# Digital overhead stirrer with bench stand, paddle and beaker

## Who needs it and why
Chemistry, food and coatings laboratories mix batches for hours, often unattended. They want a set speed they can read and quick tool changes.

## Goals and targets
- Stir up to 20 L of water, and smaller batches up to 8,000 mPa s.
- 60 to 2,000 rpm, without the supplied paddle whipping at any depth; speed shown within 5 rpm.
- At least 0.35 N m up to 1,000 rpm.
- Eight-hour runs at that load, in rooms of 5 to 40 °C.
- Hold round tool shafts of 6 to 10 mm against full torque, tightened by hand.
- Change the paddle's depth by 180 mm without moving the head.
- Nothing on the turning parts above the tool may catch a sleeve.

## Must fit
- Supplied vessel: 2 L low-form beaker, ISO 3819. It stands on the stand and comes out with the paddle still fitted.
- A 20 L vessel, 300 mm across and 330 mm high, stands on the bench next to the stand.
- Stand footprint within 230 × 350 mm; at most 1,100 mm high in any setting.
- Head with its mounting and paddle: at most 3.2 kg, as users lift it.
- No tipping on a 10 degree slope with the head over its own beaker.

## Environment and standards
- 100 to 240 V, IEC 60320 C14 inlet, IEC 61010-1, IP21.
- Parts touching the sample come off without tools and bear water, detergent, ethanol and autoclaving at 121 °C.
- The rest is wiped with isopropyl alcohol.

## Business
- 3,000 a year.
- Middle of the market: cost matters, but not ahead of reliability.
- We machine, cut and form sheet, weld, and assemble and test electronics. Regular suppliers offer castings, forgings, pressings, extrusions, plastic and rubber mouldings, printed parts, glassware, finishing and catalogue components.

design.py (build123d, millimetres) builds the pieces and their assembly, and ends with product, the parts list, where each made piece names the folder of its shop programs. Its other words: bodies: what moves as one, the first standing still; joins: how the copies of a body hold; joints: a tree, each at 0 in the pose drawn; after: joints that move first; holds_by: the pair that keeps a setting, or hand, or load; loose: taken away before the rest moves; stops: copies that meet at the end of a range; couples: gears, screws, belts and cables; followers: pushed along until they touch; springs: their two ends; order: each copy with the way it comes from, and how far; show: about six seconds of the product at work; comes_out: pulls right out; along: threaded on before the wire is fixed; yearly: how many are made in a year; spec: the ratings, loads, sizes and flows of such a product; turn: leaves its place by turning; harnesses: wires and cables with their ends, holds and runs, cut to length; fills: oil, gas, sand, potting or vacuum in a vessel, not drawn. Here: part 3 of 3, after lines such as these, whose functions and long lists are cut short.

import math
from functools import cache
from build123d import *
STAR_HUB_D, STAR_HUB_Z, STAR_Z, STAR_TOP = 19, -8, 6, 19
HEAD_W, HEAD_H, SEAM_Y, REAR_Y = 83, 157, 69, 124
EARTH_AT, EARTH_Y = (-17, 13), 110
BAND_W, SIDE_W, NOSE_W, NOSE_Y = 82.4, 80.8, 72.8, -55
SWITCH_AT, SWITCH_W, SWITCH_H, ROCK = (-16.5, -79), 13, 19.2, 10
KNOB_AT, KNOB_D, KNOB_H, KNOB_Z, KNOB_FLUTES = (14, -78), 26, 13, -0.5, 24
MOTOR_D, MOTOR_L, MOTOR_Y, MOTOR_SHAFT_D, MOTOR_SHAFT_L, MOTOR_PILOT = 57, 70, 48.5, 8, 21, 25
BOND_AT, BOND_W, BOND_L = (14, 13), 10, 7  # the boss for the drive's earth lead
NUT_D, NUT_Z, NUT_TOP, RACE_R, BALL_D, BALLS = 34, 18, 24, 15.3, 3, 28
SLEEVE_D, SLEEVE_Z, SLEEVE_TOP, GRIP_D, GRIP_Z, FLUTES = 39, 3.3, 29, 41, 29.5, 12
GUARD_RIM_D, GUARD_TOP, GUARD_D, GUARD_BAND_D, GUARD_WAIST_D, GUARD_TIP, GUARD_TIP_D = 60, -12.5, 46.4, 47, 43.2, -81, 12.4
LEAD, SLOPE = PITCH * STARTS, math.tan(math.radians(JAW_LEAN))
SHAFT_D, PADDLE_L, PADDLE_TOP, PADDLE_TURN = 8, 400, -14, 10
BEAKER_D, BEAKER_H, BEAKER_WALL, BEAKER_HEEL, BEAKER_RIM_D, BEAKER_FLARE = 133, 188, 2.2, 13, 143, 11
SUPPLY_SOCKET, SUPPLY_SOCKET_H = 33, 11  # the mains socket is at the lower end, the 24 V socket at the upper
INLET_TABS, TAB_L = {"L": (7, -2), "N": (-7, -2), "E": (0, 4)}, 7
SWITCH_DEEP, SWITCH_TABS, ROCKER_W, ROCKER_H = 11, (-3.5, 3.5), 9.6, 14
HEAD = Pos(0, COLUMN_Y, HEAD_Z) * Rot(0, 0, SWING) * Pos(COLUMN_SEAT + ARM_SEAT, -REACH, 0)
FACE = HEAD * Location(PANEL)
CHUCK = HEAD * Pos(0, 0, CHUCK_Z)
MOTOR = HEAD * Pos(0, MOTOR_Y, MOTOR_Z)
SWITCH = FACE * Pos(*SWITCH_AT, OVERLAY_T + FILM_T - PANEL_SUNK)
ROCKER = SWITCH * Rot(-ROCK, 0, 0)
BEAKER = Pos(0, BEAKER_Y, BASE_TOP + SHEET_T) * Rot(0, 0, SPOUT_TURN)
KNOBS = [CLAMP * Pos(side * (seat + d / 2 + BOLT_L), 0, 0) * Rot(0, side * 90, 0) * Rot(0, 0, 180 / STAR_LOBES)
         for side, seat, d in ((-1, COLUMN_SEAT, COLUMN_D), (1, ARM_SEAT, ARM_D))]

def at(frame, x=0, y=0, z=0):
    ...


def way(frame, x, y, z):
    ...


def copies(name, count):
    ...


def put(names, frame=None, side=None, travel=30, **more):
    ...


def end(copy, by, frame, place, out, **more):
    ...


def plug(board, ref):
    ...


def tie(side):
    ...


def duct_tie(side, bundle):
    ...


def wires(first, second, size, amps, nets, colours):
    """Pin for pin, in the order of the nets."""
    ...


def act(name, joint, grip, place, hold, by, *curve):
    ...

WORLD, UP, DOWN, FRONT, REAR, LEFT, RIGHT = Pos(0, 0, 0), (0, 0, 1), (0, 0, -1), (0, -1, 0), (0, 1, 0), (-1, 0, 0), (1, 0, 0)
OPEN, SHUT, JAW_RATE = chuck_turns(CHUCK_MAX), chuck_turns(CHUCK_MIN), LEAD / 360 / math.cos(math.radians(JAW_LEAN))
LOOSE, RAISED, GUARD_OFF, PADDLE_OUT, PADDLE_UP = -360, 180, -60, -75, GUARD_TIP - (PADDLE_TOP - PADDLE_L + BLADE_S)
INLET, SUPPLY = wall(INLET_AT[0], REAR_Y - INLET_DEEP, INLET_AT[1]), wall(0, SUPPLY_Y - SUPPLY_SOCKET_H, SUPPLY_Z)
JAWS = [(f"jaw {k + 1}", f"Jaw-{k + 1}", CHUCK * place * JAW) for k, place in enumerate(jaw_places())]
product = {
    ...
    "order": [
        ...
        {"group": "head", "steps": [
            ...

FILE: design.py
            {"group": "drive", "steps": [
                put("Carrier-1"), put("Floor strip-1", HEAD, FRONT, 110), put("Earth washer-2", HEAD, REAR), put("Earth screw-2", HEAD, REAR),
                {"group": "spindle", "steps": [
                    put("Spindle-1"), {"group": "cap", "steps": [put("Bearing cap-1"), put("Lip seal-1", HEAD, UP)]}, put("@cap", HEAD, UP, 80),
                    put(["Lower bearing inner-1", "Lower bearing outer-1"], HEAD, UP, 80), put("Spacer-1", HEAD, UP, 70),
                    put(["Upper bearing inner-1", "Upper bearing outer-1"], HEAD, UP, 50), put("Wave washer-1", HEAD, UP, 40)]},
                put("@spindle", HEAD, DOWN, 80), put(copies("Cap screw", 3), HEAD, DOWN, 45),
                put("Spindle pulley-1", HEAD, UP, 40), put("Set screw-1", HEAD, RIGHT, 40), put("Circlip-1", HEAD, UP),
                {"group": "shield", "steps": [put("Drive shield-1"), put("Top seal-1", HEAD, DOWN), put("Roof gasket-1", HEAD, UP)]},
                put("@shield", HEAD, UP), put(copies("Shield screw", 2), HEAD, UP),
                {"group": "motor", "steps": [put(["Motor-1", "Motor shaft-1"]), put("Motor plate-1", HEAD, DOWN), put(copies("Motor screw", 4), HEAD, DOWN),
                                             put("Motor pulley-1", HEAD, DOWN), put("Set screw-2", HEAD, RIGHT, 40)]},
                put("@motor", HEAD, UP, 110), put("Belt-1", in_place="wound"),  # the endless belt is hung on the large pulley before the shield goes on, and the motor set into it and slid back
                put(copies("Plate washer", 4), HEAD, UP, 90), put(copies("Plate screw", 4), HEAD, UP, 100)]},
            put("@drive", HEAD, FRONT, 50), put(copies("Carrier screw", 4), HEAD, REAR, 70),
            {"group": "front", "steps": [
                put("Front cover-1"), put("Shaft tube-1", HEAD, DOWN, 130), put("Gasket-1", HEAD, REAR), put("Window film-1", FACE, UP), put("Overlay-1", FACE, UP),
                {"group": "display", "steps": [put("Display board-1"), put(["LED display-1", "Overload lamp-1", "Power lamp-1"], FACE, UP),
                                               put(["Potentiometer-1", "Potentiometer shaft-1"], FACE, UP)]},
                put("@display", FACE, DOWN, 140), put(copies("Display screw", 4), FACE, DOWN, 120), put("Speed knob-1", FACE, UP)]},
            put("@front", HEAD, FRONT, 110), put(copies("Roof screw", 2), HEAD, UP), put(copies("Chin screw", 2), HEAD, DOWN, 45),
            put(["Power switch-1", "Rocker-1", "Switch spring-1", "Switch plunger-1", "Switch contact-1"], FACE, UP, 45),
            {"group": "chuck", "steps": [
                put("Chuck body-1"), *[put(copy, frame, UP, 55) for _, copy, frame in JAWS], put(copies("Ball", BALLS), HEAD, DOWN, 35),
                put("Chuck nut-1", HEAD, DOWN, 27, lead=LEAD, at=at(CHUCK)), put("Chuck sleeve-1", HEAD, DOWN, 35), put("Nose circlip-1", HEAD, DOWN), put("Grip ring-1", HEAD, UP)]},
            put("@chuck", HEAD, DOWN), put("Chuck guard-1", HEAD, DOWN, 70),
            {"group": "paddle", "steps": [put("Paddle shaft-1"), put("Blade-1", HEAD, DOWN)]}, put("@paddle", HEAD, DOWN, 80),
            put("Cross clamp-1", HEAD, REAR, 230),
            *[{"group": f"knob {k}", "steps": [put(f"Clamp bolt-{k}"), put(f"Clamp knob-{k}", place, UP)]} for k, place in enumerate(KNOBS, 1)],  # each knob is moulded round its bolt
            put("@knob 2", KNOBS[1], UP), put("@knob 1", KNOBS[0], UP)]},
        put("@head", WORLD, UP, 290),
    ],
    "harnesses": [
        {"name": "Earth", "after": "Earth screw-1",
         "ends": {"inlet": end("Inlet-1", "spade 4.8", INLET, (*INLET_TABS["E"], 0), UP),
                  "stud": end("Earth screw-1", "ring M4", HEAD, (EARTH_AT[0], EARTH_Y - 1, EARTH_AT[1]), UP, row=way(HEAD, *FRONT)),
                  "drive": end("Earth screw-2", "ring M4", HEAD, (BOND_AT[0], SEAM_Y + 1, BOND_AT[1]), LEFT, row=way(HEAD, *REAR))},
         "runs": [["inlet", 55, at(HEAD, -6, 84, 27), "stud"], ["stud", 110, at(HEAD, -21, 92, 30), at(HEAD, -20, 92, 9), at(HEAD, -18, 76, 9), "drive"]],
         "wires": [["PE", "inlet.1", "stud.1", "0.75 mm2 green-yellow"], ["PE", "stud.1", "drive.1", "0.75 mm2 green-yellow"]]},
        {"name": "Mains", "after": "Earth screw-1",
         "ends": {"inlet": end("Inlet-1", "spade 4.8", INLET, (0, INLET_TABS["L"][1], 0), UP, pins={pin: at(INLET, *INLET_TABS[pin]) for pin in "LN"}),
                  "supply": end("Power supply-1", "JST VH 3", SUPPLY, (0, -SUPPLY_SOCKET, 0), UP, row=way(HEAD, *RIGHT)),
                  "switch": end("Power switch-1", "flag", SWITCH, (0, 0, -SWITCH_DEEP - 4), LEFT, pins={str(k): at(SWITCH, 0, y, -SWITCH_DEEP - 4) for k, y in enumerate(SWITCH_TABS, 1)})},
         "holds": {"fork": {"at": at(HEAD, 0, 74, 29), "along": UP}, "tie": tie(-1), "duct": duct_tie(-1, 5.7)},
         "runs": [["inlet", 25, "fork"], ["fork", 22, "supply"],
                  {"via": ["fork", 92, at(HEAD, -31, 78, 62), "tie", 66, at(HEAD, -27, 14, 68), "duct", 140, at(HEAD, -22, 2, 120), at(HEAD, -30, -6, 90), "switch"], "cover": "sleeve"}],
         "wires": [["L", "inlet.L", "switch.1", "AWG20 brown 600 V", 0.8], ["L switched", "switch.2", "supply.1", "AWG20 brown 600 V", 0.8],
                   ["N", "inlet.N", "supply.3", "AWG20 blue 600 V", 0.8]]},
        {"name": "24 V", "after": "Main board screw-1",
         "ends": {"supply": end("Power supply-1", "JST VH 2", SUPPLY, (0, SUPPLY_SOCKET, 0), UP, row=way(HEAD, *RIGHT)), "board": plug("Main board", "J1")},
         "runs": [["supply", 36, "board"]],
         "wires": wires("supply", "board", "AWG20", 3.1, "+24V GND", "red black")},
        {"name": "Motor phases", "after": "Earth screw-1",
         "ends": {"motor": end("Motor-1", "lead", MOTOR, (-16, 6, MOTOR_L), UP, row=way(HEAD, *RIGHT)), "board": plug("Main board", "J2")},
         "runs": [["motor", 100, at(HEAD, -24, 44, 142), at(HEAD, -27, 75, 144), "board"]],
         "wires": wires("motor", "board", "AWG20", 5, "U V W", "yellow red black")},
        {"name": "Hall sensors", "after": "@drive",
         "ends": {"motor": end("Motor-1", "lead", MOTOR, (6, 6, MOTOR_L), UP, row=way(HEAD, *RIGHT)), "board": plug("Main board", "J3")},
         "runs": [["motor", 65, "board"]],
         "wires": wires("motor", "board", "AWG26", 0.02, "GND MOTOR_HEAT +5V GND HALL_A HALL_B HALL_C", "grey orange red black blue green white")},
        {"name": "Panel", "after": "@drive",
         "ends": {"board": plug("Main board", "J4"), "panel": plug("Display board", "J1")},
         "holds": {"tie": tie(1), "duct": duct_tie(1, 2.9)},
         "runs": [["board", 125, at(HEAD, 31, 72, 110), "tie", 66, at(HEAD, 27, 14, 67), "duct", 135, at(HEAD, 20, 6, 132), at(HEAD, 28, 16, 100), "panel"]],
         "wires": wires("board", "panel", "AWG26", 0.1, "+5V GND SCL SDA SET TRIP", "red black yellow green blue white")},
    ],
    "spec": {
        "volts": 230, "watts": 70, "ip": 21, "rpm": 2200,
        "range_c": [5, 121],  # 121 is for the wetted parts alone; the head works up to 40
        "wetted": ["Paddle shaft-1", "Blade-1", "Beaker-1"], "meets": ["water", "ethanol", "autoclave"],
        "mates": [],
        "work": [{"drive": "motor", "by": "motor", "out": "spin", "newtons": 400, "rated": 230}],  # up to 1200 rpm; above, 50 W limits the torque
        "loads": [{"joint": "spin", "newton_metres": 0.4}],
        "acts": [
            act("loosen clamp knob", "column screw", "Clamp knob-1", at(KNOBS[0], z=STAR_TOP - 6), "Front cover-1", [["Clamp bolt-1", "Column-1"]], (0, 1800), (-15, 300), (-30, 20), (LOOSE, 20)),
            act("raise head", "height.slide", "Carrier-1", at(HEAD, 25, 50, 0), "Base-1", [["Cross clamp-1", "Column-1"]], (0, 50), (5, 45), (RAISED, 45)),
            # the hand holds the head level by its front; the rest of its weight presses the loosened arm on the seat's lower flank and the bolt's tip
            act("set reach", "reach.slide", "Front cover-1", at(HEAD, (SIDE_W + NOSE_W) / 4, 0, 30), "Cross clamp-1", [["Arm-1", "Cross clamp-1"], ["Arm-1", "Clamp bolt-2"]], (0, 8), (3, 7), (40, 5.5)),
            act("slide beaker out", "beaker", "Beaker-1", at(BEAKER, 0, BEAKER_D / 2, BEAKER_H / 2), "Base-1", [["Beaker-1", "Top sheet-1"]], (0, 7), (3, 5), (100, 5)),
            act("pull guard off", "guard", "Chuck guard-1", at(CHUCK, GUARD_D / 2, 0, GRIP_Z + 8), "Front cover-1", [["Chuck guard-1", "Grip ring-1"], ["Chuck guard-1", "Paddle shaft-1"]],
                (0, 9), (-3, 28), (-6, 14), (-8, 4), (-24, 3), (GUARD_OFF, 3)),
            act("open chuck", "chuck", "Chuck sleeve-1", at(CHUCK, SLEEVE_D / 2, 0, NUT_Z), "Grip ring-1", [["Chuck nut-1", "Jaw-1"], "the grip on the shaft, as hard as the hand set it"], (0, 2000), (-15, 300), (-30, 20), (OPEN / 2, 20)),
            act("slide paddle", "paddle.slide", "Paddle shaft-1", at(CHUCK, SHAFT_D / 2, 0, -130), "Front cover-1", [], (0, 2), (100, 2)),
            act("key press", "power", "Rocker-1", at(ROCKER, 0, -5, 3.7), "Base-1", ["Switch spring-1", ["Switch plunger-1", "Switch contact-1"]], (0, 4), (-8, 3), (-12, -0.5), (-19, -1.5), (-2 * ROCK, 3)),
            act("set speed", "speed", "Speed knob-1", at(FACE, KNOB_AT[0] + KNOB_D / 2 - 0.5, KNOB_AT[1], 5), "Base-1", ["grease"], (-60, 15), (-55, 10), (235, 10), (240, 60)),
        ],
    },
    "show": [
        {"move": {"power": -2 * ROCK, "speed": -60}, "seconds": 0.4},
        {"move": {"power": 0}, "seconds": 0.4}, {"light": True, "seconds": 0.4},
        {"move": {"speed": 120, "motor": 720}, "seconds": 1.5},
        {"move": {"motor": 4500}, "seconds": 3.3, "steady": True},
    ],
    "fills": [{"in": "Beaker-1", "of": "water", "litres": 1.45}],
}
